We need our own four-port 10-gigabit network card for servers, the SFP+ kind, with an FPGA that stamps, filters and buffers packets before the host sees them. The buyers are trading firms and network labs, about 2,000 cards a year. Last year we waited months for catalogue port housings, so the port metalwork has to come from our own drawings this time.

It goes in one PCI Express x8 slot, standard height, half length: outline 167.65 x 111.15 mm, parts at most 14.47 mm above the board and 2.67 mm below, standard bracket. Ports follow the SFP+ standards: openings 14.0 x 8.95 mm and 48.8 mm deep. A latched module holds against a 90 N pull, lets go at 5 N or less, and is pushed out with 11.5 to 22 N. Modules get swapped live. The ports mustn't leak radio noise at 10 GHz. Someone behind the rack must see two lights for each port and two for the card. Keep it under 250 g and 35 W. The servers blow about 2.5 m/s of air, up to 55 °C, along the card towards the bracket. Nothing on it should need replacing for five years. With the server open, technicians need USB, a programming connection and 50 ohm timing inputs. There must be a way to keep the card's key when power is off.

Everything except the board and electronics should cost at most $45 a card, with tooling spread over five years. We populate and solder boards ourselves. Around us are the usual moulders, machinists, platers, sheet-metal and stamping shops, extruders, forges, spring makers, board houses and distributors.

**Design reasoning**

## What the slot and the modules fix

The slot fixes the board's outline, its edge contacts and the bracket. The modules fix the openings, the latch and the connector's position. My freedom is in the port housings, the cooling and the lights.

The load cases are:
- a 90 N pull on one latched module;
- 18 N from each ejector;
- 30 W of heat in 55 °C air, of which I allot 12 W to the FPGA and 4 W to a separate quad port chip (PHY).

30 W at 12 V is 2.5 A. That rules out a 25 W slot, so the card needs one of the 75 W class.

## Choices that shape the card

| Question | Option | Result |
|---|---|---|
| Ports | Two rows of two | 2 x 8.95 + 3 x 0.25 = 18.65 mm high; the limit is 14.47 |
| | One cage for four | Fits, but needs a die twice as wide and leaves no room for lights beside the two inner ports |
| | **Two twin cages** | One set of dies makes 4,000 cages a year; each port has room for its lights beside it |
| Cooling | Blower | Its bearing is a wearing part, against five years without replacements |
| | Copper sink | 34.5 cm³ x 8.9 = 307 g, over the whole card's limit |
| | **Aluminium sink** | 34.5 cm³ x 2.7 = 93 g |
| Sink clamp | Screws and nuts | Nuts must be held from below |
| | **Sprung push pins** | Go in by thumb; the spring sets the force |
| Lights | Leaded two-level lamps | A separate soldering step |
| | **Surface-mounted lamps and light pipes** | Lamps are soldered with everything else |

## Why the cages lean

A latch tongue in the cage's floor catches the post under the module. The post is 0.65 mm high and the tongue rises slightly, so the tongue must dip 0.79 mm at its window. Where it crosses the board's front edge, that is a dip of 0.42 mm. With the cage flat there would be only 0.35 mm of room.

I therefore lean the cage 1.5 degrees, mouth up, about the connector's pegs. That adds 38.1 x tan 1.5° = 1.0 mm at the board's edge. The press-fit tails are stepped in length, so that their shoulders still meet the board.

The module's card leans too. I set the middle of the connector's slot 3.3 mm over the board. The 1.0 mm card then has 0.08 mm free above it at the slot's mouth and 0.07 mm below it at its inner edge. This is tight, so the tolerances of module, cage and connector must be summed before release.

## Latch, ejector and shielding

The tongue is 5.5 mm wide, 0.25 mm thick and 8.25 mm long from its root to the window's front edge. Its force is 3 x 110,000 x (5.5 x 0.25³/12) x 0.79/8.25³ = 3.3 N. The root sees 3.3 x 8.25/(5.5 x 0.25²/6) = 475 MPa, so the floor is spring-temper phosphor bronze. A notch in the bracket stops the tongue.

Behind each connector stands a hairpin spring with two arms. A module bends it 1.9 mm, with an estimated 18 N. The bend sees 18 x 6.9/(12.6 x 0.25²/6) = 950 MPa, which calls for hard stainless 301.

The bracket's window clears the cage by 0.4 mm. Foil fingers on all four sides bridge that gap. They trail backward from the mouth, so the bracket slides up them. The longest open gap, at a latch, is 6.8 mm.

Square cut edges at the mouths could cut hands at a swap. The bracket is therefore tumbled before plating, and the mouth edges of shell, floor and divider are coined in their dies. Both are notes on the drawings; the model shows these edges square. The foil bands start 0.3 mm behind the mouth, clear of the coining. Flush with the mouth, their 0.05 mm edge would lie bare to the hand.

## Cooling two chips with one sink

The PHY sits behind the cages and the FPGA farther back, so one sink covers both. Four spacers hold it 4 mm over the board. Soft pads fill 1.0 mm over the FPGA and 1.9 mm over the PHY, and are squeezed 0.5 and 0.6 mm.

Each pin spring has 0.65 mm wire, a 4.65 mm mean diameter and four active coils. Squeezed 3.5 mm, it gives 70,000 x 0.65⁴/(8 x 4.65³ x 4) x 3.5 = 13.6 N, or 54 N for four. At 0.1 MPa modulus the pads push back with about 30 + 7 N. The remaining 17 N presses the sink on its spacers; the FPGA's pad lies off centre, so each spacer's share must still be worked out.

The sink has 168 lens-shaped fins along the air stream and about 0.029 m² of surface. At an assumed 40 W/m²K, 16 W warms it 16/(0.029 x 40) = 14 °C. The FPGA's pad adds 12 x 0.001/(3 x 0.0009) = 4 °C, the PHY's 4 x 0.0019/(3 x 0.000289) = 9 °C.

## Pieces and how they are made

| Piece (per card) | Material | Process and what it asks |
|---|---|---|
| Board (1) | FR4, 12 layers | Etched, drilled, routed; 0.8 mm inside corners |
| Bracket (1) | Steel DC01, 0.8 mm, nickel plated | Turret punch and brake, no own tool; reliefs beside bends; tumbled before plating |
| Cage shell (2), divider (2) | Nickel silver, 0.25 mm | Progressive die, mouth edges coined; solders and resists rust unplated |
| Cage floor (2) | Phosphor bronze, nickel plated | Progressive die, mouth edges coined |
| Finger collar (2), floor fingers (2) | Stainless 301 foil, 0.05 mm, nickel plated | Progressive die; plated so that they take solder |
| Ejector spring (4) | Stainless 301, 0.25 mm, nickel plated | Die, then hairpin closed over a mandrel |
| Port light pipe (4), status pipe (1) | Clear PC V0 | Moulded in polished tools |
| Pipe holder (1) | Black PC V0 | Moulded |
| Heat sink (1) | Aluminium 6063-T6, black anodised | Extruded with long fins, sawn, fins milled to their lens outline |
| Pin spring (4) | Stainless 304 | Coiled |
| Thermal pads (2), labels (2) | Silicone; PET | Steel-rule die |

The cost aim decides the sink and the bracket. Five years bring only 10,000 of each. A forging tool for the sink and a progressive die for the bracket would have few pieces to pay for them.

I buy the chips, host connectors, push pins, spacers, M3 screws, USB socket, 2 x 7 programming header, two 50 ohm coaxial sockets, crystal and a retainer for a 12 mm backup cell.

## From bare board to card

1. Solder the electronics and stick on the labels.
2. Put floor fingers and divider on each cage floor, and ejectors in each shell. Snap the two together, fold the divider's tabs, slide on the collar and solder the springs in one pass.
3. Press the cages over the connectors. The floor stops at 35 mm, ahead of the connector at 38.4 mm.
4. Press in the pipe holder, the status pipe and the port pipes.
5. Stick pads and spacers to the sink, set it down and push in the four sprung pins.
6. Slide the bracket over the cage mouths and fit two screws into its tapped ears.

## Verdict on each target

| Target | Verdict |
|---|---|
| Outline, slot, bracket | Outline met at 167.65 x 111.15 mm, card edge at 51.3 mm with its 1.9 mm key, but the slot must be of the 75 W class; the bracket is 0.06 mm thinner than the standard's 0.86, as 0.8 is the nearest stock; unless the standard's tolerance allows that, it needs thicker sheet. An x8 slot normally gives 25 W, so I ask the buyer: have the servers a 75 W slot free? |
| 14.47 mm above, 2.67 below | Above met: 14.2 at the pin heads. Below open: 2.43 at the screw tips, but ISO 7045 lets a screw be 0.24 longer, which uses up the limit; each head needs a 0.5 mm washer, 6 mm wide at most to clear the light pipe |
| Openings 14.0 x 8.95, 48.8 deep | Met: openings drawn at 14.0 x 8.95; the housing is 50.3 mm deep inside, 1.5 mm more than asked, to make room for the ejectors |
| 90 N pull | Missed on my estimate: the shell starts to yield near 33 N, the divider near 41, the floor near 46. The joint between floor and shell must be strengthened and all three parts worked out anew for 90 N, with release kept at 5 N or less. A pull test must then settle it |
| Release at 5 N or less | At risk: 3.3 N worked out for the bending alone. At an assumed friction of 0.15, the ejector's 18 N on the post can add 2.7 N, 6.0 in all. The tongue must be made softer, and the latch then tested |
| Push-out 11.5 to 22 N | 18 N estimated; to be tested |
| Live swapping | To be tested |
| Radio leakage | Missed as drawn: the fingers reach 0.41 mm across a 0.40 mm gap, and the bracket screws' 0.1 mm of play in the board's holes can open one side to 0.50. The fingers must crest higher, by an amount to be worked out from the tolerances of window and cage; the bracket will then slide on harder. A leakage test must then settle it |
| Ten visible lights | Ten outlets provided; brightness to be tested |
| Under 250 g | 215 g worked out; memory, regulators and other small parts aren't modelled, so the first full card must be weighed |
| Under 35 W | 30 W budgeted; to be tested |
| 55 °C air | To be tested; above 40 °C the modules must be of the 85 °C grade |
| Five years without replacements | No fan; the life of the latches and ejectors, and of a backup cell if one is fitted, is to be tested |
| USB, programming, timing, key | Connections and cell retainer provided; no cell fitted |
| $45 a card | Not costed; the shared cage dies, extruded sink and punched bracket serve it. Quotes must be summed, with tooling spread over 10,000 cards, before dies are ordered |
| Own port metalwork | Met: shell, floor, divider, fingers and ejectors are all our own design |

Other weak spots:
- A tongue pressed hard to its stop reaches about 730 MPa and may take a set; its notch must be made shallower.
- The floor's snap is shallow, with barbs standing out 0.29 mm; it belongs to the joint to be strengthened.
- The bracket's thread collars have 0.4 mm of wall, and a driver has little room at the screws; a safe torque and a driver size must be set.
- The modules lie last in the air stream, and the bracket has no vents. It needs some, small enough to shield at 10 GHz, and the modules' temperature must be worked out with them.
- The memory, regulators, lamps and other small electronics aren't modelled yet, and the memory buses are still to be routed.

## What comes next

The model that follows doesn't have the first of these yet.
1. Rework the cage for pull, release and shielding; its dies can't be ordered before.
2. Get the buyer's answer on the slot; the board's release waits for it.

design.py (build123d, millimetres) builds the pieces and their assembly, and ends with product, the parts list, where each made piece names the folder of its shop programs. Its other words: bodies: what moves as one, the first standing still; joins: how the copies of a body hold; joints: a tree, each at 0 in the pose drawn; stops: copies that meet at the end of a range; order: each copy with the way it comes from, and how far; show: about six seconds of the product at work; stands: false if it is held, hung or bolted down; mounted: what a wall, door or bench holds; part_of: the larger machine; limbs: a latch, tab or flap that bends as part of its piece; yearly: how many are made in a year; spec: the ratings, loads, sizes and flows of such a product; tools: tool points with their payload. Part 1 of 2:

FILE: design.py
"""Quad-port SFP+ FPGA network card: PCIe x8, standard height, half length."""
from math import cos, radians, sin, tan

from build123d import *


# Board (PCIe CEM). x runs from its front edge, y from the tips of the fingers, z from its underside.
BOARD_L, BOARD_H, BOARD_T = 167.65, 111.15, 1.57
EDGE_Y, TAB_Y, FRONT_TAB, SMALL_TAB = 12.75, 4.5, 15, (33.35, 41.35)
FINGERS, KEY_X, KEY_W, KEY_DEPTH = (45, 96.3), 57.15, 1.9, 8.4
BEVEL, BEVEL_ANGLE, CORNER, ROUTER_R = 1.3, 20, 0.5, 0.8
SCREWS, SCREW_HOLE = [(7.5, 8.5), (7.5, 98.7)], 3.2
SPARE_HOLES = [(46.7, 101), (62, 101), (64.6, 101), (79.8, 101), (132, 79.4)]
SPARE_HOLE = 1.1
# Bare headers and pairs of test holes: first hole, step, count, drill
TEST_ROWS = [((5.8, 105.3), (2.54, 0), 6, 1.0), ((152.4, 19.5), (0, 2.54), 3, 1.0),
             *[((x, y), (1.6, 0), 4, 0.6) for x in (39.4, 109.2) for y in (107.3, 109.7)],
             *[(at, (0, 1.9), 2, 0.7) for at in ((42.4, 93.2), (42.4, 99.2), (81.8, 91.5), (81.8, 96.3),
                                                 (136.8, 90), (150, 79.4), (159.2, 101.2))],
             ((156.4, 57.8), (1.9, 0), 2, 0.7), ((164.5, 72.6), (1.9, 0), 2, 0.7)]

# Cages (SFF-8432, SFF-8433). x runs from the mouth, y from the divider, z from the board's top under the connector.
CAGE_TILT = 1.5  # mouth up, as on cages for plug-in cards, so that the latch has room in the chassis window
MOUTH_X, MIDDLE_Y, CAGE_PITCH = -4.9, 53.35, 44.3
CAGE_YS = [MIDDLE_Y - CAGE_PITCH / 2, MIDDLE_Y + CAGE_PITCH / 2]
STRIP, PORT_W, PORT_H, CAGE_L, STANDOFF = 0.25, 14, 8.95, 50.3, 0.25  # the standard's 48.8 deep, and 1.5 for the ejectors
PORT_PITCH = PORT_W + STRIP
PORT_YS = [y + side * PORT_PITCH / 2 for y in CAGE_YS for side in (-1, 1)]
INSIDE, FLOOR_TOP = PORT_PITCH - STRIP / 2, STANDOFF + STRIP
CEILING = FLOOR_TOP + PORT_H
ROOF = CEILING + STRIP
WALL_L, CORNER_RELIEF = CAGE_L - 0.3, 0.8
VENT_D, VENT_X, VENT_PITCH, VENT_ROW, SIDE_VENT_Z = 2, 8.5, 9.2, 4, 7.2
VENTS = [(VENT_X + VENT_PITCH * (k + (row == 0) / 2), side * PORT_PITCH / 2 + row * VENT_ROW)
         for side in (-1, 1) for row in (-1, 0, 1) for k in range(4 if row == 0 else 5)]
SIDE_VENTS = [(VENT_X + VENT_PITCH * k, SIDE_VENT_Z) for k in range(4)]
SIDE_WINDOW_AT, SIDE_WINDOW = (42.2, 3.5), (2.7, 1.2)
FLAP_L, FLAP_Z = 2.7, (0.9, 4.5)
SIDE_TAILS = {-1: (16.9, 26.9, 36.9, 46.9), 1: (11.9, 21.9, 31.9, 41.9)}
DIVIDER_TAILS = (11.9, 19.1, 33.3, 40.5)
REAR_TAILS = [side * PORT_PITCH / 2 + k * 4.8 for side in (-1, 1) for k in (-1, 0, 1)]
TAIL_L, TAIL_W, TAIL_HOLE, SHOULDER = 3.05, 1.25, 1.05, 1.6  # eye-of-needle press-fit tails
EYE_L, EYE_W, EYE_Z = 1.6, 0.45, -0.9
KEY_TABS, KEY_TAB_L = (14.8, 30.1, 45.4), 3.5
FOLD_TABS, FOLD_TAB_W, FOLD_TAB_GAP, FOLD_TAB_L, FOLD_R = (8.4, 22.5, 37.8), 1.8, 0.4, 1.4, 0.1
FOLD_SLOT_L, SLOT_W = 2 * FOLD_TAB_W + FOLD_TAB_GAP + 0.1, 0.35
ROOF_SLOTS = [(x, KEY_TAB_L + 0.1) for x in KEY_TABS] + [(x, FOLD_SLOT_L) for x in FOLD_TABS]
FLOOR_TAB = 7.5  # two more of the divider's tabs are folded under the floor, near the mouth
FLOOR_L, SKIRT_X, SKIRT_H, SKIRT_R, TAIL_GAP, TAIL_WAY_Z = 35, (5.5, 34), 4, 0.5, 2, 1.1
BARBS, BARB_W, BARB_Z, BARB_L, BARB_RISE = (7.5, 16.1, 22.3, 31.9), 1.8, 1.8, 1.2, 14
CATCH_W, CATCH_Z = 1.9, (1.6, 3.05)
# Latch tongue for the module's post of 2.65 x 2.6 x 0.65 (SFF-8432); it lets go at about 3 N
LATCH_W, LATCH_ROOT, LATCH_SLIT, LATCH_RISE, LATCH_KNEE, LATCH_LEAD, LATCH_SWING = 5.5, 10.5, 0.4, 1, 1.4, 25, 7.8
LATCH_WINDOW = [(2.25, -1.5), (3.2, -1.5), (5.4, -0.4), (5.4, 0.4), (3.2, 1.5), (2.25, 1.5)]
# Ejector: a hairpin with two arms behind each connector, free in the empty port; a module bends it 1.9, with 18 N (INF-8074i)
EJECTOR_W, EJECTOR_SLIT, EJECTOR_R, EJECTOR_X = 12.6, 1.2, 1, 45.7
EJECTOR_FOOT, EJECTOR_FORK, EJECTOR_KNEE, EJECTOR_NOSE, EJECTOR_TOP = 0.9, 3, 5.6, (7.4, 8.2), 9
LUG_Y, LUG_W, LUG_Z, LUG_ANGLE, LUG_L, LUG_RELIEF = 4.3, 1.2, 6.4, 45, 1, 0.4  # its lugs hang in the rear wall
LUG_WINDOWS = [(side * PORT_PITCH / 2 + way * LUG_Y, LUG_Z + 0.3) for side in (-1, 1) for way in (-1, 1)]
LUG_WINDOW = (LUG_W + 0.2, 1.6)
# Shielding fingers on all four sides of the mouth; they trail backward from a band, so that the bracket rides up them
FOIL, FINGER_CREST, FINGER_TIP, FINGER_W, FINGER_PITCH, FINGER_R = 0.05, 3.2, 4.6, 2.2, 2.75, 0.5
BAND_X, BAND_W = 0.3, 0.7  # the band starts behind the mouth's coined edges
PANEL_GAP, COLLAR_END, CORNER_FINGER = 0.4, 10.4, 11.75
TOP_FINGERS = [(k - 4.5) * FINGER_PITCH for k in range(10)]
FLOOR_FINGERS = [k * FINGER_PITCH for k in (-1, 0, 1)]
SIDE_FINGERS = [(STANDOFF + ROOF) / 2 + z for z in FLOOR_FINGERS]
# Host connector (SFF-8431), centred on its pegs; its slot is level with the card of a module on the cage's floor
SOCKET_X, SOCKET, SOCKET_SLOT, SOCKET_SLOT_Z = 38.4, (9.2, 11.2, 5.4), (6, 9.4, 1.3), 3.3
SOCKET_PEG_X, SOCKET_PEG_Y, SOCKET_HOLE = SOCKET_X + SOCKET[0] / 2, 4.8, 1.55
# Holes of the standard pattern that this cage leaves empty
EMPTY_SIDE, EMPTY_PORT, EMPTY_HOLE = (34.6, 39.4, 44.4), ((11.9, -1.45), (32, 1.45), (32, -3.95)), 0.95

# Bracket (PCIe CEM, full height), in the board's frame
SHEET = 0.8  # stock nearest the standard's 0.86
FACE_X, BRACKET_W, BRACKET_L, FLANGE_Y = -1.9, 18.42, 120, 105.2
LOW_Z = -SHEET
HIGH_Z, MID_Z = LOW_Z + BRACKET_W, LOW_Z + BRACKET_W / 2
TONGUE_W, TONGUE_L = 10.2, 7.25
FLANGE_L, FLANGE_Z = 11.4, (HIGH_Z - 21.6, HIGH_Z - 2.55)
NOTCH_X, NOTCH_W, GUIDE_Z, GUIDE_DEPTH = -7, 4.4, (4, 6.8), 3.8
LIP_Y, LIP_W = (8.6, 99.4), 4.1
EARS, EAR_X, EAR_R, RELIEF = [(4.5, 12.5), (92.8, 102.25)], 11.2, 1, 1  # two thicknesses from collar to edge
EAR_SLOT_AT, EAR_SLOT = (5.5, 94.7), (7, 1.8)
THREAD, THREAD_COLLAR = 3, 1
JACK_AT, JACK_D, BUTTON_AT, BUTTON_HOLE = (5.6, MID_Z), 6.4, (7.6, 3.2), 1.5
WINDOW = (2 * (INSIDE + STRIP + PANEL_GAP), ROOF - STANDOFF + 2 * PANEL_GAP)
WINDOW_Z = BOARD_T + (SOCKET_PEG_X - FINGER_CREST) * tan(radians(CAGE_TILT)) + (STANDOFF + ROOF) / 2
LATCH_NOTCHES, LATCH_NOTCH = [(y, WINDOW_Z - WINDOW[1] / 2) for y in PORT_YS], (6.6, 1)

# Light pipes: each guide is the x of its lamp, the height of its nose and the radius of its turn (0: a mirror face)
PIPE_YS = [MIDDLE_Y + y for y in (-39.9, -5, 5, 39.9)]
PIPE_GUIDES, PIPE_W = [(3, 3.2, 0), (10.6, 8.2, 6)], 3
STATUS_GUIDES, STATUS_W, STATUS_WEB, STATUS_TIE = [(5, 5.6, 0), (10.4, 9.9, 6)], 2.6, 1.2, (2, 3.2)
FOOT_Z, NOSE_X, NOSE_D, LAMP_HOLE, LEAD_IN = 1.2, 1, 2.4, 3, 0.3
PIPE_PEGS, PEG_D, PEG_L, PEG_HOLE = (5.3, 7.85), 1.2, 1.5, 1.3
RIB_D, RIB_L, CRUSH, POCKET, POCKET_R = 0.4, 1.2, 0.09, 2.8, 0.3  # crush ribs on the pegs and in the holder
PIPE_FRAME, PIPE_FRAME_Y = [(4.5, 0), (8.7, 0), (9.4, 3), (9.4, 10), (7.6, 10), (7.2, 8.6), (2, 8.6), (2, 3), (4.5, 2)], (1, 2.3)
HOLDER_X, HOLDER_W, HOLDER_H, HOLDER_PEGS = (2.5, 12.9), 4.9, 3.4, [(3.5, -2.1), (8.7, 2.1)]
LAMP_HOLES = ([(y, BOARD_T + z) for y in PIPE_YS for _, z, _ in PIPE_GUIDES]
              + [(MIDDLE_Y, BOARD_T + z) for _, z, _ in STATUS_GUIDES])

# Heat sink, about the middle of its underside
SINK_AT, SINK_GAP, SINK_L, SINK_W, BASE_T, SINK_R = (96.4, 56.5), 4, 99.4, 85.6, 3, 1
COLUMNS, ROWS, COLUMN_PITCH, ROW_PITCH = 10, 18, 9.8, 4.9
FIN_L, FIN_T, FIN_TIP, FIN_H = 8.3, 1.2, 0.4, 7
CLEARED = [((0, 1), (0, 1)), ((9,), (0, 1)), ((0,), (15, 16)), ((8, 9), (12, 13))]  # columns, rows
COLUMN_XS = [(k - (COLUMNS - 1) / 2) * COLUMN_PITCH for k in range(COLUMNS)]
ROW_YS = [(k - (ROWS - 1) / 2) * ROW_PITCH for k in range(ROWS)]
FINS = [(x, y) for i, x in enumerate(COLUMN_XS) for j, y in enumerate(ROW_YS)
        if not any(i in columns and j in rows for columns, rows in CLEARED)]
PINS, PIN_HOLE, SINK_HOLE = [(53.3, 18.2), (143, 18.2), (53.3, 90.5), (137, 76)], 3.1, 3.8
SINK_HOLES = [(x - SINK_AT[0], y - SINK_AT[1]) for x, y in PINS]
PIN_D, PIN_TOP, HEAD_D, HEAD_H, BARB_D, CONE_L, SLIT_W, SLIT_L = 3, 14.2, 6.4, 1.6, 3.7, 2.2, 0.9, 15
SPRING_D, SPRING_WIRE, SPRING_L, SPRING_SQUEEZE = 5.3, 0.65, PIN_TOP - HEAD_H - SINK_GAP - BASE_T, 3.5
SPACER_D = 5  # the springs hold the sink down on a spacer at each pin, so that it can't rock
# Chips under the sink (place, side, height) and their soft pads (length, width, corner, free thickness)
FPGA_AT, FPGA, FPGA_PAD = (115.5, 61), (35, 3), (30, 30, 1, 1.5)
PHY_AT, PHY, PHY_PAD = (67, 69), (19, 2.1), (17, 17, 1, 2.5)

# Soldered fittings and labels
RETAINER_AT, RETAINER, RETAINER_FOOT = (29.4, 101.2), (13.2, 12.2, 3.2), (3.3, 5)
CELL_D, CELL_STOP_W = 12.5, 3  # a tab at the back stops the cell
USB_AT, USB_PEG_Y, BUTTON_X, BUTTON_PEG_Y, SMALL_PEG_HOLE = (161.4, 38), 2.2, 2.3, 2.125, 0.9
USB_X, USB_SHELL, USB_MOUTH = (-3.3, 5.9), 0.4, [(2.95, 0.45), (2.95, 1.4), (3.45, 2), (3.45, 3.55)]  # USB 2.0 Mini-B, 6.9 x 3.1
CRYSTAL_AT, CRYSTAL_BASE, CRYSTAL_CAN = (151.9, 36.1), (11.4, 4.7, 1.2), (10.3, 3.8, 4.1)
COAX_XS, COAX_BASE, COAX_D, COAX_H = (24.2, 39.3), (2.6, 2.6, 0.35), 2, 1.25  # U.FL
HEADER_AT, HEADER, HEADER_PITCH = (162.8, 23.8), (6.2, 16.6, 6.3), 2
LABEL_T = 0.1
FRONT_LABEL_AT, FRONT_LABEL = (71.2, 13.2), (35, 5.2, 0.8, LABEL_T)
BACK_LABEL_AT, BACK_LABEL = (160.7, 32.7), (12.7, 39, 2, LABEL_T)

FROM_FLOOR = (Align.CENTER, Align.CENTER, Align.MIN)


def bent(points, t, r):
    """Section of a strip of thickness t along a middle line, with inside bend radius r."""
    with BuildSketch(mode=Mode.PRIVATE) as section:
        with BuildLine():
            FilletPolyline(*points, radius=r + t / 2)
        trace(line_width=t)
    return section.sketch


def side_plane(y):
    """The x, z plane at y, whose normal is -y."""
    return Plane.XZ.offset(-y)


def board_outline():
    """Corners of the board, each with the radius that the router leaves."""
    (left, right), key, r = FINGERS, (KEY_X - KEY_W / 2, KEY_X + KEY_W / 2), ROUTER_R
    return [(0, TAB_Y, 0), (FRONT_TAB, TAB_Y, 0), (FRONT_TAB, EDGE_Y, r), (SMALL_TAB[0], EDGE_Y, r), (SMALL_TAB[0], TAB_Y, 0),
            (SMALL_TAB[1], TAB_Y, 0), (SMALL_TAB[1], EDGE_Y, r), (left, EDGE_Y, r), (left, CORNER, 0), (left + CORNER, 0, 0),
            (key[0] - CORNER, 0, 0), (key[0], CORNER, 0), (key[0], KEY_DEPTH, r), (key[1], KEY_DEPTH, r), (key[1], CORNER, 0),
            (key[1] + CORNER, 0, 0), (right - CORNER, 0, 0), (right, CORNER, 0), (right, EDGE_Y, r), (BOARD_L, EDGE_Y, 0),
            (BOARD_L, BOARD_H, 0), (0, BOARD_H, 0)]


def board_face():
    with BuildSketch(mode=Mode.PRIVATE) as face:
        Polygon(*[corner[:2] for corner in board_outline()], align=None)
        fillet([face.vertices().sort_by_distance((x, y))[0] for x, y, r in board_outline() if r], ROUTER_R)
    return face.sketch


def cage_holes():
    """Plated holes under one cage, in its frame: x, y, drill."""
    return ([(x, side * PORT_PITCH, TAIL_HOLE) for side, xs in SIDE_TAILS.items() for x in xs]
            + [(x, 0, TAIL_HOLE) for x in DIVIDER_TAILS] + [(CAGE_L + STRIP / 2, y, TAIL_HOLE) for y in REAR_TAILS]
            + [(x, side * PORT_PITCH, EMPTY_HOLE) for side in (-1, 1) for x in EMPTY_SIDE]
            + [(x, side * PORT_PITCH / 2 + y, TAIL_HOLE) for side in (-1, 1) for x, y in EMPTY_PORT])


def plain_holes():
    """Unplated holes of the board that belong to no soldered part: x, y, drill."""
    return ([(*at, PIN_HOLE) for at in PINS] + [(*at, SPARE_HOLE) for at in SPARE_HOLES]
            + [(x, y + PIPE_W / 2, PEG_HOLE) for y in PIPE_YS for x in PIPE_PEGS]
            + [(x, MIDDLE_Y + y, PEG_HOLE) for x, y in HOLDER_PEGS])


def make_board():
    holes = (plain_holes() + [(MOUTH_X + x, cage + y, d) for cage in CAGE_YS for x, y, d in cage_holes()]
             + [(MOUTH_X + SOCKET_PEG_X, y + side * SOCKET_PEG_Y, SOCKET_HOLE) for y in PORT_YS for side in (-1, 1)]
             + [(USB_AT[0], USB_AT[1] + side * USB_PEG_Y, SMALL_PEG_HOLE) for side in (-1, 1)]
             + [(BUTTON_X, BUTTON_AT[0] + side * BUTTON_PEG_Y, SMALL_PEG_HOLE) for side in (-1, 1)]
             + [(*at, SCREW_HOLE) for at in SCREWS]
             + [(x + k * dx, y + k * dy, d) for (x, y), (dx, dy), count, d in TEST_ROWS for k in range(count)])
    rise = BEVEL * tan(radians(BEVEL_ANGLE))
    with BuildPart() as board:
        with BuildSketch():
            add(board_face())
            for drill in {d for _, _, d in holes}:
                with Locations(*[(x, y) for x, y, d in holes if d == drill]):
                    Circle(drill / 2, mode=Mode.SUBTRACT)
        extrude(amount=BOARD_T)
        with BuildSketch(Plane.YZ):
            Polygon((0, 0), (BEVEL, 0), (0, rise), align=None)
            Polygon((0, BOARD_T), (0, BOARD_T - rise), (BEVEL, BOARD_T), align=None)
        extrude(amount=BOARD_L, mode=Mode.SUBTRACT)
    return board.part


def bracket_outline():
    """The bracket's flat face in y, z, up to where its bends begin."""
    tip, slope, deep = FLANGE_Y - BRACKET_L, (BRACKET_W - TONGUE_W) / 2, 2.5 * SHEET
    low = [(tip, MID_Z - TONGUE_W / 2), (tip + TONGUE_L, MID_Z - TONGUE_W / 2), (tip + TONGUE_L + slope, LOW_Z)]
    high = [(y, 2 * MID_Z - z) for y, z in low]

    def root(start, end, edge, way):
        return [(start - RELIEF, edge), (start - RELIEF, edge + way * deep), (start, edge + way * deep), (start, edge + way * 2 * SHEET),
                (end, edge + way * 2 * SHEET), (end, edge + way * deep), (end + RELIEF, edge + way * deep), (end + RELIEF, edge)]

    top, last = FLANGE_Y - SHEET, EARS[1][1] + RELIEF
    low += root(*EARS[0], LOW_Z, 1) + root(*EARS[1], LOW_Z, 1)[:-1] + [(last, FLANGE_Z[0]), (top, FLANGE_Z[0])]
    high += root(*LIP_Y, HIGH_Z, -1)[:-1] + [(LIP_Y[1] + RELIEF, HIGH_Z - 0.5), (LIP_Y[1] + RELIEF + 2.05, FLANGE_Z[1]), (top, FLANGE_Z[1])]
    return low + high[::-1]

def make_bracket():
    mid, end = FACE_X + SHEET / 2, FACE_X + SHEET - FLANGE_L
    with BuildPart() as bracket:
        with BuildSketch(Plane.YZ.offset(FACE_X)):
            Polygon(*bracket_outline(), align=None)
            fillet(vertices().group_by(Axis.X)[0], EAR_R)
            with Locations(*[(y, WINDOW_Z) for y in CAGE_YS]):
                RectangleRounded(*WINDOW, 0.3, mode=Mode.SUBTRACT)
            with Locations(*LATCH_NOTCHES):
                SlotOverall(*LATCH_NOTCH, mode=Mode.SUBTRACT)  # room for the latches, and their stop
            for places, d in ((LAMP_HOLES, LAMP_HOLE), ([JACK_AT], JACK_D), ([BUTTON_AT], BUTTON_HOLE)):
                with Locations(*places):
                    Circle(d / 2, mode=Mode.SUBTRACT)
        extrude(amount=SHEET)
        # ears under the board, with tapped collars
        for start, stop in EARS:
            with BuildSketch(side_plane(stop)):
                add(bent([(mid, 2 * SHEET), (mid, -SHEET / 2), (EAR_X, -SHEET / 2)], SHEET, SHEET))
            extrude(amount=stop - start)
        fillet(edges().filter_by(Axis.Z).group_by(Axis.X)[-1], EAR_R)
        with Locations(*[(x, y, LOW_Z - THREAD_COLLAR) for x, y in SCREWS]):
            Cylinder((THREAD + SHEET) / 2, THREAD_COLLAR, align=FROM_FLOOR)
            Cylinder(THREAD / 2, THREAD_COLLAR + SHEET, align=FROM_FLOOR, mode=Mode.SUBTRACT)
        with BuildSketch(), Locations(EAR_SLOT_AT):
            SlotOverall(*EAR_SLOT)
        extrude(amount=-SHEET, mode=Mode.SUBTRACT)
        # stiffening lip
        with BuildSketch(side_plane(LIP_Y[1])):
            add(bent([(mid, HIGH_Z - 3 * SHEET), (mid, HIGH_Z - SHEET / 2), (FACE_X + LIP_W, HIGH_Z - SHEET / 2)], SHEET, SHEET))
        extrude(amount=LIP_Y[1] - LIP_Y[0])
        # flange for the chassis screw
        with BuildSketch(Plane.XY.offset(FLANGE_Z[0])):
            add(bent([(mid, FLANGE_Y - 1.5 * SHEET), (mid, FLANGE_Y + SHEET / 2), (end, FLANGE_Y + SHEET / 2)], SHEET, SHEET))
        extrude(amount=FLANGE_Z[1] - FLANGE_Z[0])
        fillet(edges().filter_by(Axis.Y).group_by(Axis.X)[0], EAR_R)
        with BuildSketch(side_plane(FLANGE_Y)):
            with Locations((NOTCH_X, FLANGE_Z[0])):
                SlotCenterToCenter(2 * (LOW_Z - FLANGE_Z[0]), NOTCH_W, rotation=90)
            with Locations((end, sum(GUIDE_Z) / 2)):
                Rectangle(2 * GUIDE_DEPTH, GUIDE_Z[1] - GUIDE_Z[0])
        extrude(amount=-SHEET, mode=Mode.SUBTRACT)
    return bracket.part


def cage_place(y):
    """A cage is tilted about the connector's pegs, at the level of its tails' eyes."""
    return Location((MOUTH_X + SOCKET_PEG_X, y, TOP + EYE_Z), (0, CAGE_TILT, 0)) * Location((-SOCKET_PEG_X, 0, -EYE_Z))


def seat(x):
    """Height of the board's top under a cage's wall."""
    return (x - SOCKET_PEG_X) * tan(radians(CAGE_TILT))

def tail(at, x):
    """Outline of a press-fit tail with its shoulder, at a place along its wall and at x behind the mouth."""
    low = [(SHOULDER / 2, 0), (0.4, 0), (TAIL_W / 2, EYE_Z + 0.4), (TAIL_W / 2, EYE_Z - 0.4), (0.25, -TAIL_L)]
    half = [(SHOULDER / 2, 1)] + [(u, z + seat(x)) for u, z in low]
    return [(at - u, z) for u, z in half] + [(at + u, z) for u, z in half[::-1]]


def add_tails(places, x=None):
    for at in places:
        Polygon(*tail(at, x or at), align=None)
    with Locations(*[(at, EYE_Z + seat(x or at)) for at in places]):
        SlotOverall(EYE_L, EYE_W, rotation=90, mode=Mode.SUBTRACT)


def wall_outline():
    """A cage's side wall in x, z, below its bend; it steps up over the floor's skirt."""
    front, back, step, top = SKIRT_X[0] - 0.3, SKIRT_X[1] + 0.3, FLOOR_TOP + SKIRT_R, CEILING - STRIP
    return [(0, FLOOR_TOP), (front, FLOOR_TOP), (front, step), (back, step), (back, STANDOFF), (WALL_L, STANDOFF), (WALL_L, top), (0, top)]


def make_cage_shell():
    level, top = CEILING + STRIP / 2, CEILING - STRIP
    with BuildPart() as shell:
        # roof with its three bends
        with BuildSketch(Plane.YZ):
            add(bent([(-PORT_PITCH, top - 0.1), (-PORT_PITCH, level), (PORT_PITCH, level), (PORT_PITCH, top - 0.1)], STRIP, STRIP))
        extrude(amount=WALL_L)
        with BuildSketch(Plane.XZ):
            add(bent([(WALL_L - 1, level), (CAGE_L + STRIP / 2, level), (CAGE_L + STRIP / 2, top - 0.1)], STRIP, STRIP))
        extrude(amount=INSIDE, both=True)
        with BuildSketch(Plane.XY.offset(CEILING)):
            with Locations(*VENTS):
                Circle(VENT_D / 2)
            for x, length in ROOF_SLOTS:
                with Locations((x, 0)):
                    Rectangle(length, SLOT_W)
        extrude(amount=STRIP, mode=Mode.SUBTRACT)
        # side walls with tails, and barbs for the floor
        for side, tails in SIDE_TAILS.items():
            with BuildSketch(side_plane(side * PORT_PITCH)):
                Polygon(*wall_outline(), align=None)
                add_tails(tails)
                with Locations(*SIDE_VENTS):
                    Circle(VENT_D / 2, mode=Mode.SUBTRACT)
                with Locations(SIDE_WINDOW_AT):
                    Rectangle(*SIDE_WINDOW, mode=Mode.SUBTRACT)
                with Locations(*[(x, BARB_Z + BARB_L / 2) for x in BARBS]):
                    Rectangle(BARB_W, BARB_L, mode=Mode.SUBTRACT)
            extrude(amount=STRIP / 2, both=True)
            with Locations(*[Location((x, side * PORT_PITCH, BARB_Z), (-side * BARB_RISE, 0, 0)) for x in BARBS]):
                Box(BARB_W, STRIP, BARB_L, align=FROM_FLOOR)
        # rear wall, with windows for the ejectors' lugs; its flaps wrap the side walls
        with BuildSketch(Plane.YZ.offset(CAGE_L)):
            Polygon((-INSIDE, STANDOFF), (INSIDE, STANDOFF), (INSIDE, top), (-INSIDE, top), align=None)
            add_tails(REAR_TAILS, CAGE_L)
            with Locations(*LUG_WINDOWS):
                Rectangle(*LUG_WINDOW, mode=Mode.SUBTRACT)
        extrude(amount=STRIP)
        with BuildSketch(Plane.XY.offset(FLAP_Z[0])):
            for side in (-1, 1):
                y = side * (PORT_PITCH + STRIP + 0.02)
                add(bent([(CAGE_L + STRIP / 2, side * (INSIDE - 1)), (CAGE_L + STRIP / 2, y), (CAGE_L - FLAP_L, y)], STRIP, STRIP))
        extrude(amount=FLAP_Z[1] - FLAP_Z[0])
        with Locations(*[(CAGE_L, side * INSIDE, CEILING) for side in (-1, 1)]):
            Box(*[2 * CORNER_RELIEF] * 3, mode=Mode.SUBTRACT)
    return shell.part


def floor_slots():
    """Ways through the floor for the divider's tails and tabs: x, length, width."""
    return [(x, TAIL_GAP, 2 * STRIP) for x in DIVIDER_TAILS if x < FLOOR_L] + [(FLOOR_TAB, FOLD_SLOT_L, SLOT_W)]


def make_cage_floor():
    level, skirt = STANDOFF + STRIP / 2, PORT_PITCH + STRIP
    knee = level + (LATCH_ROOT - LATCH_KNEE) * tan(radians(LATCH_RISE))
    with BuildPart() as floor:
        with BuildSketch(Plane.XY.offset(STANDOFF)):
            Rectangle(FLOOR_L, 2 * INSIDE, align=(Align.MIN, Align.CENTER))
        extrude(amount=STRIP)
        with Locations(*[(sum(SKIRT_X) / 2, side * INSIDE) for side in (-1, 1)]):  # reliefs beside the skirts' bends
            Box(SKIRT_X[1] - SKIRT_X[0] + 2 * SKIRT_R, 2 * SKIRT_R, 2, mode=Mode.SUBTRACT)
        with BuildSketch(Plane.YZ.offset(SKIRT_X[0])):
            add(bent([(-skirt, SKIRT_H), (-skirt, level), (skirt, level), (skirt, SKIRT_H)], STRIP, SKIRT_R))
        extrude(amount=SKIRT_X[1] - SKIRT_X[0])
        # ways for tails and tabs, windows for the shell's barbs
        with Locations(*[(x, side * skirt, 0) for side, xs in SIDE_TAILS.items() for x in xs if x < FLOOR_L]):
            Box(TAIL_GAP, 2 * (skirt - INSIDE + SKIRT_R), 2 * TAIL_WAY_Z, mode=Mode.SUBTRACT)
        for x, length, width in floor_slots():
            with Locations((x, 0, level)):
                Box(length, width, 1, mode=Mode.SUBTRACT)
        with Locations(*[(x, 0, sum(CATCH_Z) / 2) for x in BARBS]):
            Box(CATCH_W, 3 * skirt, CATCH_Z[1] - CATCH_Z[0], mode=Mode.SUBTRACT)
        # a latch tongue in each port
        for y in (-PORT_PITCH / 2, PORT_PITCH / 2):
            with Locations((0, y, level)):
                Box(2 * (LATCH_ROOT + LATCH_SLIT), LATCH_W + 2 * LATCH_SLIT, 1, mode=Mode.SUBTRACT)
            with BuildSketch(side_plane(y)):
                add(bent([(0.1, knee - (LATCH_KNEE - 0.1) * tan(radians(LATCH_LEAD))), (LATCH_KNEE, knee),
                          (LATCH_ROOT, level), (LATCH_ROOT + 1, level)], STRIP, SKIRT_R))
            extrude(amount=LATCH_W / 2, both=True)
            with BuildSketch(), Locations((0, y)):
                Polygon(*LATCH_WINDOW, align=None)
            extrude(amount=2, mode=Mode.SUBTRACT)
    return floor.part


def divider_outline():
    return [(0, FLOOR_TOP), (FLOOR_L + 0.3, FLOOR_TOP), (FLOOR_L + 0.3, STANDOFF), (WALL_L, STANDOFF), (WALL_L, CEILING), (0, CEILING)]


def fold_tabs():
    """The divider's tabs that are folded over roof and floor: x of the middle, the way they fall, z of the root, up or down."""
    return [(x - way * (FOLD_TAB_W + FOLD_TAB_GAP) / 2, way, z, out)
            for xs, z, out in ((FOLD_TABS, CEILING, 1), ([FLOOR_TAB], FLOOR_TOP, -1)) for x in xs for way in (1, -1)]


def make_cage_divider():
    with BuildPart() as divider:
        with BuildSketch(Plane.XZ):
            Polygon(*divider_outline(), align=None)
            add_tails(DIVIDER_TAILS)
            with Locations(*[(x, CEILING) for x in KEY_TABS]):
                Rectangle(KEY_TAB_L, 2 * STRIP)
        extrude(amount=STRIP / 2, both=True)
        for x, way, z, out in fold_tabs():
            with BuildSketch(Plane.YZ.offset(x)):
                add(bent([(0, z), (0, z + 1.5 * out * STRIP), (way * FOLD_TAB_L, z + 1.5 * out * STRIP)], STRIP, FOLD_R))
            extrude(amount=FOLD_TAB_W / 2, both=True)
    return divider.part


def ejector_lines():
    """Middle lines in x, z of the hairpin, from the top of its back to its nose, and of a lug."""
    back = CAGE_L - STRIP / 2
    front = back - 2 * EJECTOR_R - STRIP
    return ([(back, EJECTOR_TOP), (back, EJECTOR_FOOT), (front, EJECTOR_FOOT), (front, EJECTOR_KNEE), *[(EJECTOR_X, z) for z in EJECTOR_NOSE]],
            [(back, LUG_Z - 1), (back, LUG_Z), (back + LUG_L * sin(radians(LUG_ANGLE)), LUG_Z + LUG_L * cos(radians(LUG_ANGLE)))])


def make_ejector():
    hairpin, lug = ejector_lines()
    with BuildPart() as ejector:
        with BuildSketch(Plane.XZ):
            add(bent(hairpin, STRIP, EJECTOR_R - 0.001))
        extrude(amount=EJECTOR_W / 2, both=True)
        with Locations((EJECTOR_X, 0, EJECTOR_FORK)):
            Box(2 * (hairpin[2][0] - EJECTOR_X + STRIP), EJECTOR_SLIT, PORT_H, align=FROM_FLOOR, mode=Mode.SUBTRACT)
        with Locations(*[(CAGE_L, side * EJECTOR_W / 2, lug[0][1]) for side in (-1, 1)]):
            Box(1, EJECTOR_W - 2 * (LUG_Y - LUG_RELIEF) + LUG_W, PORT_H, align=FROM_FLOOR, mode=Mode.SUBTRACT)
        with BuildSketch(side_plane(LUG_Y), side_plane(-LUG_Y)):
            add(bent(lug, STRIP, EJECTOR_R))
        extrude(amount=LUG_W / 2, both=True)
    return ejector.part


def finger_line():
    """Middle line of a finger: x, and height over the cage's skin."""
    return [(BAND_X, FOIL / 2), (BAND_X + BAND_W + 0.1, FOIL / 2), (FINGER_CREST, PANEL_GAP - FOIL / 2 + 0.02), (FINGER_TIP, 2 * FOIL)]


def fingers(planes, skin, out):
    """A finger in each plane, standing out from the cage's skin."""
    with BuildPart(mode=Mode.PRIVATE) as row:
        with BuildSketch(*planes):
            add(bent([(x, skin + out * h) for x, h in finger_line()], FOIL, FINGER_R))
        extrude(amount=FINGER_W / 2, both=True)
    return row.part


def make_finger_collar():
    """Wraps roof and sides, and ties the floor's corners to them."""
    skin = INSIDE + STRIP
    wide, low, high = skin + FOIL / 2, STANDOFF - FOIL / 2, ROOF + FOIL / 2
    with BuildPart() as collar:
        with BuildSketch(Plane.YZ.offset(BAND_X)):
            add(bent([(-COLLAR_END, low), (-wide, low), (-wide, high), (wide, high), (wide, low), (COLLAR_END, low)], FOIL, STRIP))
        extrude(amount=BAND_W)
        add(fingers([side_plane(y) for y in TOP_FINGERS], ROOF, 1))
        for side in (-1, 1):
            add(fingers([Plane.XY.offset(z) for z in SIDE_FINGERS], side * skin, side))
            add(fingers([side_plane(side * CORNER_FINGER)], STANDOFF, -1))
    return collar.part


def make_floor_fingers():
    """Lies under the floor, between the two latches."""
    with BuildPart() as comb:
        with Locations((BAND_X + BAND_W / 2, 0, STANDOFF - FOIL / 2)):
            Box(BAND_W, 2 * FINGER_PITCH + FINGER_W, FOIL)
        add(fingers([side_plane(y) for y in FLOOR_FINGERS], STANDOFF, -1))
    return comb.part


def make_sfp_connector():
    with BuildPart() as socket:
        with Locations((SOCKET_PEG_X, 0, 0)):
            Box(*SOCKET, align=FROM_FLOOR)
        with Locations((SOCKET_X + SOCKET_SLOT[0] / 2, 0, SOCKET_SLOT_Z)):
            Box(*SOCKET_SLOT, mode=Mode.SUBTRACT)
        with Locations(*[(SOCKET_PEG_X, side * SOCKET_PEG_Y, -1) for side in (-1, 1)]):
            Cylinder(SOCKET_HOLE / 2 - 0.075, 1, align=FROM_FLOOR)
    return socket.part


def make_heat_sink():
    with BuildSketch() as lens:
        with BuildLine():
            for side in (-1, 1):
                ThreePointArc((-FIN_L / 2, side * FIN_TIP / 2), (0, side * FIN_T / 2), (FIN_L / 2, side * FIN_TIP / 2))
                Line((side * FIN_L / 2, -FIN_TIP / 2), (side * FIN_L / 2, FIN_TIP / 2))
        make_face()
    with BuildPart() as sink:
        with BuildSketch():
            RectangleRounded(SINK_L, SINK_W, SINK_R)
            with Locations(*SINK_HOLES):
                Circle(SINK_HOLE / 2, mode=Mode.SUBTRACT)
        extrude(amount=BASE_T)
        with BuildSketch(Plane.XY.offset(BASE_T)), Locations(*FINS):
            add(lens.sketch)
        extrude(amount=FIN_H)
    return sink.part


def make_push_pin():
    """Stands with its barb's shoulder at z = 0."""
    top = BOARD_T + PIN_TOP
    with BuildPart() as pin:
        with BuildSketch(Plane.XZ):
            Polygon((0, -CONE_L), (1.1, -CONE_L), (BARB_D / 2, -0.4), (BARB_D / 2, 0), (PIN_D / 2, 0), (PIN_D / 2, top - HEAD_H),
                    (HEAD_D / 2, top - HEAD_H), (HEAD_D / 2, top), (0, top), align=None)
            chamfer(vertices().group_by(Axis.X)[-1], 0.3)
        revolve()
        with BuildSketch():  # the barb is relieved at the slit, and so closes to the shank's circle
            Circle(BARB_D)
            SlotOverall(BARB_D + 0.02, PIN_D + 0.02, mode=Mode.SUBTRACT)
        extrude(amount=-CONE_L, mode=Mode.SUBTRACT)
        with Locations((0, 0, -CONE_L)):
            Box(SLIT_W, BARB_D + 1, SLIT_L, align=FROM_FLOOR, mode=Mode.SUBTRACT)
    return pin.part


def make_pin_spring():
    """The room that the coil fills as fitted."""
    with BuildPart() as spring:
        Cylinder(SPRING_D / 2, SPRING_L, align=FROM_FLOOR)
        Hole(SPRING_D / 2 - SPRING_WIRE)
    return spring.part


def make_spacer():
    with BuildPart() as spacer:
        Cylinder(SPACER_D / 2, SINK_GAP, align=FROM_FLOOR)
        Hole(SINK_HOLE / 2)
    return spacer.part


def peg():
    """Hangs from z = 0: a pilot with four crush ribs."""
    with BuildPart(mode=Mode.PRIVATE) as post:
        with BuildSketch():
            Circle(PEG_D / 2)
        extrude(amount=-PEG_L)
        chamfer(edges().group_by(Axis.Z)[0], 0.25)
        with BuildSketch():
            Rectangle(2 * PEG_D, RIB_D)
            Rectangle(RIB_D, 2 * PEG_D)
            Circle((PEG_HOLE + CRUSH) / 2, mode=Mode.INTERSECT)
        extrude(amount=-RIB_L)
    return post.part


def light_guides(guides, width):
    """Square guides with round noses; where a wide turn has no room, a 45 degree face mirrors the light."""
    h = width / 2
    with BuildPart(mode=Mode.PRIVATE) as pair:
        with BuildSketch(Plane.XZ):
            for x, z, r in guides:
                if r:
                    add(bent([(x, FOOT_Z), (x, z), (NOSE_X, z)], width, r - h))
                else:
                    Polygon((x - h, FOOT_Z), (x + h, FOOT_Z), (x + h, z - h), (x - h, z + h), (NOSE_X, z + h), (NOSE_X, z - h),
                            (x - h, z - h), align=None)
        extrude(amount=h, both=True)
        with BuildSketch(Plane.YZ.offset(NOSE_X)), Locations(*[(0, z) for _, z, _ in guides]):
            Circle(NOSE_D / 2)
        extrude(amount=FACE_X - NOSE_X)
        chamfer(edges().group_by(Axis.X)[0], LEAD_IN)
    return pair.part


def make_port_pipe():
    post, guides = peg(), light_guides(PIPE_GUIDES, PIPE_W)
    with BuildPart() as pipe:
        add(guides)
        with BuildSketch(side_plane(PIPE_FRAME_Y[1])):
            Polygon(*PIPE_FRAME, align=None)
        extrude(amount=PIPE_FRAME_Y[1] - PIPE_FRAME_Y[0])
        with Locations(*[(x, PIPE_W / 2) for x in PIPE_PEGS]):
            add(post)
    return pipe.part


def make_status_pipe():
    (low_x, low_z, _), (high_x, high_z, _) = STATUS_GUIDES
    guides, mirror_z = light_guides(STATUS_GUIDES, STATUS_W), low_z - STATUS_W / 2
    with BuildPart() as pipe:
        add(guides)
        with BuildSketch(Plane.XZ):  # two ties, clear of the mirror
            for (left, right), (low, high) in (((low_x, high_x), (HOLDER_H, mirror_z)), (STATUS_TIE, (low_z, high_z))):
                Polygon((left, low), (right, low), (right, high), (left, high), align=None)
        extrude(amount=STATUS_WEB / 2, both=True)
        chamfer(edges().group_by(Axis.Z)[0], LEAD_IN)
    return pipe.part

def make_pipe_holder():
    post = peg()
    with BuildPart() as holder:
        with BuildSketch(), Locations((sum(HOLDER_X) / 2, 0)):
            RectangleRounded(HOLDER_X[1] - HOLDER_X[0], HOLDER_W, 0.5)
        extrude(amount=HOLDER_H, taper=0.5)
        with Locations(*HOLDER_PEGS):
            Cylinder(PEG_HOLE / 2 + 0.2, FOOT_Z, align=FROM_FLOOR)
            add(post)
        with BuildSketch(), Locations(*[(x, 0) for x, _, _ in STATUS_GUIDES]):
            RectangleRounded(POCKET, POCKET, POCKET_R)
            with PolarLocations((STATUS_W - CRUSH + RIB_D) / 2, 4):
                Circle(RIB_D / 2, mode=Mode.SUBTRACT)
        extrude(amount=HOLDER_H, mode=Mode.SUBTRACT)
    return holder.part


def lidded_chip(side, height):
    with BuildPart() as chip:
        Box(side, side, height / 2, align=FROM_FLOOR)
        with BuildSketch():
            RectangleRounded(side - 2, side - 2, 1)
        extrude(amount=height)
    return chip.part


def make_fpga():
    return lidded_chip(*FPGA)


def make_phy():
    return lidded_chip(*PHY)


def die_cut(length, width, radius, thickness):
    with BuildPart() as piece:
        with BuildSketch():
            RectangleRounded(length, width, radius)
        extrude(amount=thickness)
    return piece.part


def make_fpga_pad():
    return die_cut(*FPGA_PAD)


def make_phy_pad():
    return die_cut(*PHY_PAD)


def make_front_label():
    return die_cut(*FRONT_LABEL)


def make_back_label():
    return die_cut(*BACK_LABEL)


def make_cell_retainer():
    (wide, deep, high), (foot_l, foot_w), t = RETAINER, RETAINER_FOOT, 0.25
    x, z = wide / 2 - t / 2, high - t / 2
    with BuildPart() as clip:
        with BuildSketch(Plane.XZ):
            add(bent([(-x, 0), (-x, z), (x, z), (x, 0)], t, t))
        extrude(amount=deep / 2 - 1.5, both=True)
        with BuildSketch(Plane.XY.offset(high - t)):
            RectangleRounded(wide - 4 * t, deep, 1.2)
            with Locations((0, deep / 2 + 5.6)):
                Circle(7.3, mode=Mode.SUBTRACT)
        extrude(amount=t)
        with Locations((0, deep / 2 + 5.6, high)):
            Cylinder(7.3, 1, mode=Mode.SUBTRACT)
        with Locations((-3.3, 0, high), (3.3, 0, high)):
            Cylinder(1.9, 1, mode=Mode.SUBTRACT)
        with Locations(*[Location((side * 3.3, -2, z), (-20, 0, 0)) for side in (-1, 1)]):
            Box(1.4, 3, t, align=(Align.CENTER, Align.MIN, Align.CENTER))
        with Locations(*[(side * (x + foot_l / 2), 0) for side in (-1, 1)]):
            Box(foot_l, foot_w, t, align=FROM_FLOOR)
        with BuildSketch(Plane.YZ):
            add(bent([(1 - deep / 2, z), (-(CELL_D + t) / 2, z), (-(CELL_D + t) / 2, 2 * t)], t, t))
        extrude(amount=CELL_STOP_W / 2, both=True)
    return clip.part


def make_header():
    wide, long, high = HEADER
    with BuildPart() as header:
        Box(*HEADER, align=FROM_FLOOR)
        with Locations((0, 0, 1.8)):
            Box(wide - 1.4, long - 1.4, high, align=FROM_FLOOR, mode=Mode.SUBTRACT)
        with Locations((-wide / 2, 0, 1.8)):
            Box(2, 3, high, align=FROM_FLOOR, mode=Mode.SUBTRACT)
        with Locations((0, -long / 2, 1.8)):
            Box(1.4, 2, high, align=FROM_FLOOR, mode=Mode.SUBTRACT)
        with GridLocations(HEADER_PITCH, HEADER_PITCH, 2, 7):
            Box(0.5, 0.5, high - 0.6, align=FROM_FLOOR)
        with GridLocations(wide, HEADER_PITCH, 2, 7):
            Box(1.4, 0.5, 0.4, align=FROM_FLOOR)
    return header.part

def make_usb_socket():
    back, front = USB_X
    with BuildSketch(mode=Mode.PRIVATE) as mouth:
        Polygon(*USB_MOUTH, *[(-y, z) for y, z in USB_MOUTH[::-1]], align=None)
    with BuildPart() as socket:
        with BuildSketch(Plane.YZ.offset(back)):
            offset(add(mouth.sketch), USB_SHELL)
        extrude(amount=front - back)
        with BuildSketch(Plane.YZ.offset(front)):
            add(mouth.sketch)
            with Locations((0, 2.3)):
                Rectangle(5.2, 1.1, mode=Mode.SUBTRACT)
        extrude(amount=-6.5, mode=Mode.SUBTRACT)
        with BuildSketch(Plane.XY.offset(USB_MOUTH[-1][1])):  # three spring tongues, and the notch over the leads
            with Locations((2.4, 0)), GridLocations(1, 1.5, 1, 2), GridLocations(1, 4, 1, 2):
                Rectangle(5, 0.4)
            with Locations((0.1, 0)):
                Rectangle(0.4, 2.5)
        extrude(amount=USB_SHELL, mode=Mode.SUBTRACT)
        with Locations((back, 0, 0.6)):
            Box(2.4, 5, 4, align=FROM_FLOOR, mode=Mode.SUBTRACT)
        with Locations((back, 0)), GridLocations(1, 0.8, 1, 5):
            Box(1, 0.35, 0.25, align=FROM_FLOOR)
        with Locations((-2.4, 0), (2.9, 0)):
            Box(1.6, 10, USB_SHELL, align=FROM_FLOOR)
    return socket.part


def make_crystal():
    with BuildPart() as crystal:
        for length, width, height in (CRYSTAL_BASE, CRYSTAL_CAN):
            with BuildSketch():
                SlotOverall(length, width, rotation=90)
            extrude(amount=height)
        fillet(edges().group_by(Axis.Z)[-1], 0.5)
    return crystal.part


def make_coax_socket():
    with BuildPart() as socket:
        Cylinder(COAX_D / 2, COAX_H, align=FROM_FLOOR)
        Hole(COAX_D / 2 - 0.2)
        Cylinder(0.25, COAX_H - 0.2, align=FROM_FLOOR)
        Box(*COAX_BASE, align=FROM_FLOOR)
    return socket.part


def make_screw():
    """ISO 7045 M3 x 4."""
    with BuildPart() as screw:
        Cylinder(2.8, 2.4, align=FROM_FLOOR)
        fillet(edges().group_by(Axis.Z)[-1], 1.3)
        with BuildSketch(Plane.XY.offset(2.4)):
            Rectangle(3, 0.7)
            Rectangle(0.7, 3)
        extrude(amount=-1.4, mode=Mode.SUBTRACT)
        with BuildSketch():
            Circle(THREAD / 2)
        extrude(amount=-4)
    return screw.part


UNDER = -FLANGE_Z[0]
TOP = UNDER + BOARD_T
SINK_Z = TOP + SINK_GAP

if __name__ == "__main__":
    shell, floor, divider, collar = make_cage_shell(), make_cage_floor(), make_cage_divider(), make_finger_collar()
    socket, pipe, pin, screw = make_sfp_connector(), make_port_pipe(), make_push_pin(), make_screw()
    ejector, comb, spring, spacer = make_ejector(), make_floor_fingers(), make_pin_spring(), make_spacer()
    cages = [cage_place(y) for y in CAGE_YS]
    assembly = Compound(children=[
        Location((0, 0, UNDER)) * make_board(),  # Board-1
        Location((0, 0, UNDER)) * make_bracket(),  # Bracket-1
        *[Location((*at, TOP)) * screw for at in SCREWS],  # Bracket screw
        *[place * shell for place in cages],  # Cage shell
        *[place * floor for place in cages],  # Cage floor
        *[place * divider for place in cages],  # Cage divider
        *[place * collar for place in cages],  # Finger collar
        *[place * comb for place in cages],  # Floor fingers
        *[cage_place(y) * ejector for y in PORT_YS],  # Ejector spring
        *[Location((MOUTH_X, y, TOP)) * socket for y in PORT_YS],  # SFP connector
        *[Location((0, y, TOP)) * pipe for y in PIPE_YS],  # Port light pipe
        Location((0, MIDDLE_Y, TOP)) * make_pipe_holder(),  # Pipe holder-1
        Location((0, MIDDLE_Y, TOP)) * make_status_pipe(),  # Status light pipe-1
        Location((*FPGA_AT, TOP)) * make_fpga(),  # FPGA-1
        Location((*PHY_AT, TOP)) * make_phy(),  # PHY-1
        Location((*FPGA_AT, SINK_Z - FPGA_PAD[3])) * make_fpga_pad(),  # FPGA thermal pad-1
        Location((*PHY_AT, SINK_Z - PHY_PAD[3])) * make_phy_pad(),  # PHY thermal pad-1
        Location((*SINK_AT, SINK_Z)) * make_heat_sink(),  # Heat sink-1
        *[Location((*at, TOP)) * spacer for at in PINS],  # Sink spacer
        *[Location((*at, SINK_Z + BASE_T)) * spring for at in PINS],  # Pin spring
        *[Location((*at, UNDER), -25) * pin for at in PINS],  # Push pin
        Location((*RETAINER_AT, TOP)) * make_cell_retainer(),  # Cell retainer-1
        Location((*HEADER_AT, TOP)) * make_header(),  # Programming header-1
        Location((*USB_AT, TOP)) * make_usb_socket(),  # USB socket-1
        Location((*CRYSTAL_AT, TOP)) * make_crystal(),  # Crystal-1
        *[Location((x, MIDDLE_Y, TOP)) * make_coax_socket() for x in COAX_XS],  # Coaxial socket
        Location((*FRONT_LABEL_AT, TOP)) * make_front_label(),  # Front label-1
        Location((*BACK_LABEL_AT, UNDER - LABEL_T)) * make_back_label(),  # Back label-1
    ])


def made(folder, material, finish, **more):
    return {"folder": folder, "material": material, "finish": finish, **more}


def bought(name, finish, material, grams, **more):
    return {"bought": name, "finish": finish, "material": material, "grams": grams, **more}


def put(copies, way, travel=20):
    return {"put": copies, "from": way, "travel": travel}


def copies(name, count):
    return [f"{name}-{k + 1}" for k in range(count)]


UP, DOWN, FRONT = [0, 0, 1], [0, 0, -1], [-1, 0, 0]
CAGE_UP, CAGE_DOWN, CAGE_FRONT = [list(Vector(way).rotate(Axis.Y, CAGE_TILT)) for way in (UP, DOWN, FRONT)]
SOLDERED = ["FPGA-1", "PHY-1", *copies("SFP connector", 4), "Cell retainer-1", "Programming header-1", "USB socket-1", "Crystal-1",
            *copies("Coaxial socket", 2)]
LATCHES = [(f"latch {k + 1}", f"Cage floor-{k // 2 + 1}", y - CAGE_YS[k // 2]) for k, y in enumerate(PORT_YS)]
LATCH_EDGE = list((cage_place(PORT_YS[0]) * Location((LATCH_WINDOW[0][0], 0, FLOOR_TOP))).position)

product = {
    "name": "Quad-port SFP+ FPGA network card",
    "yearly": 2000,
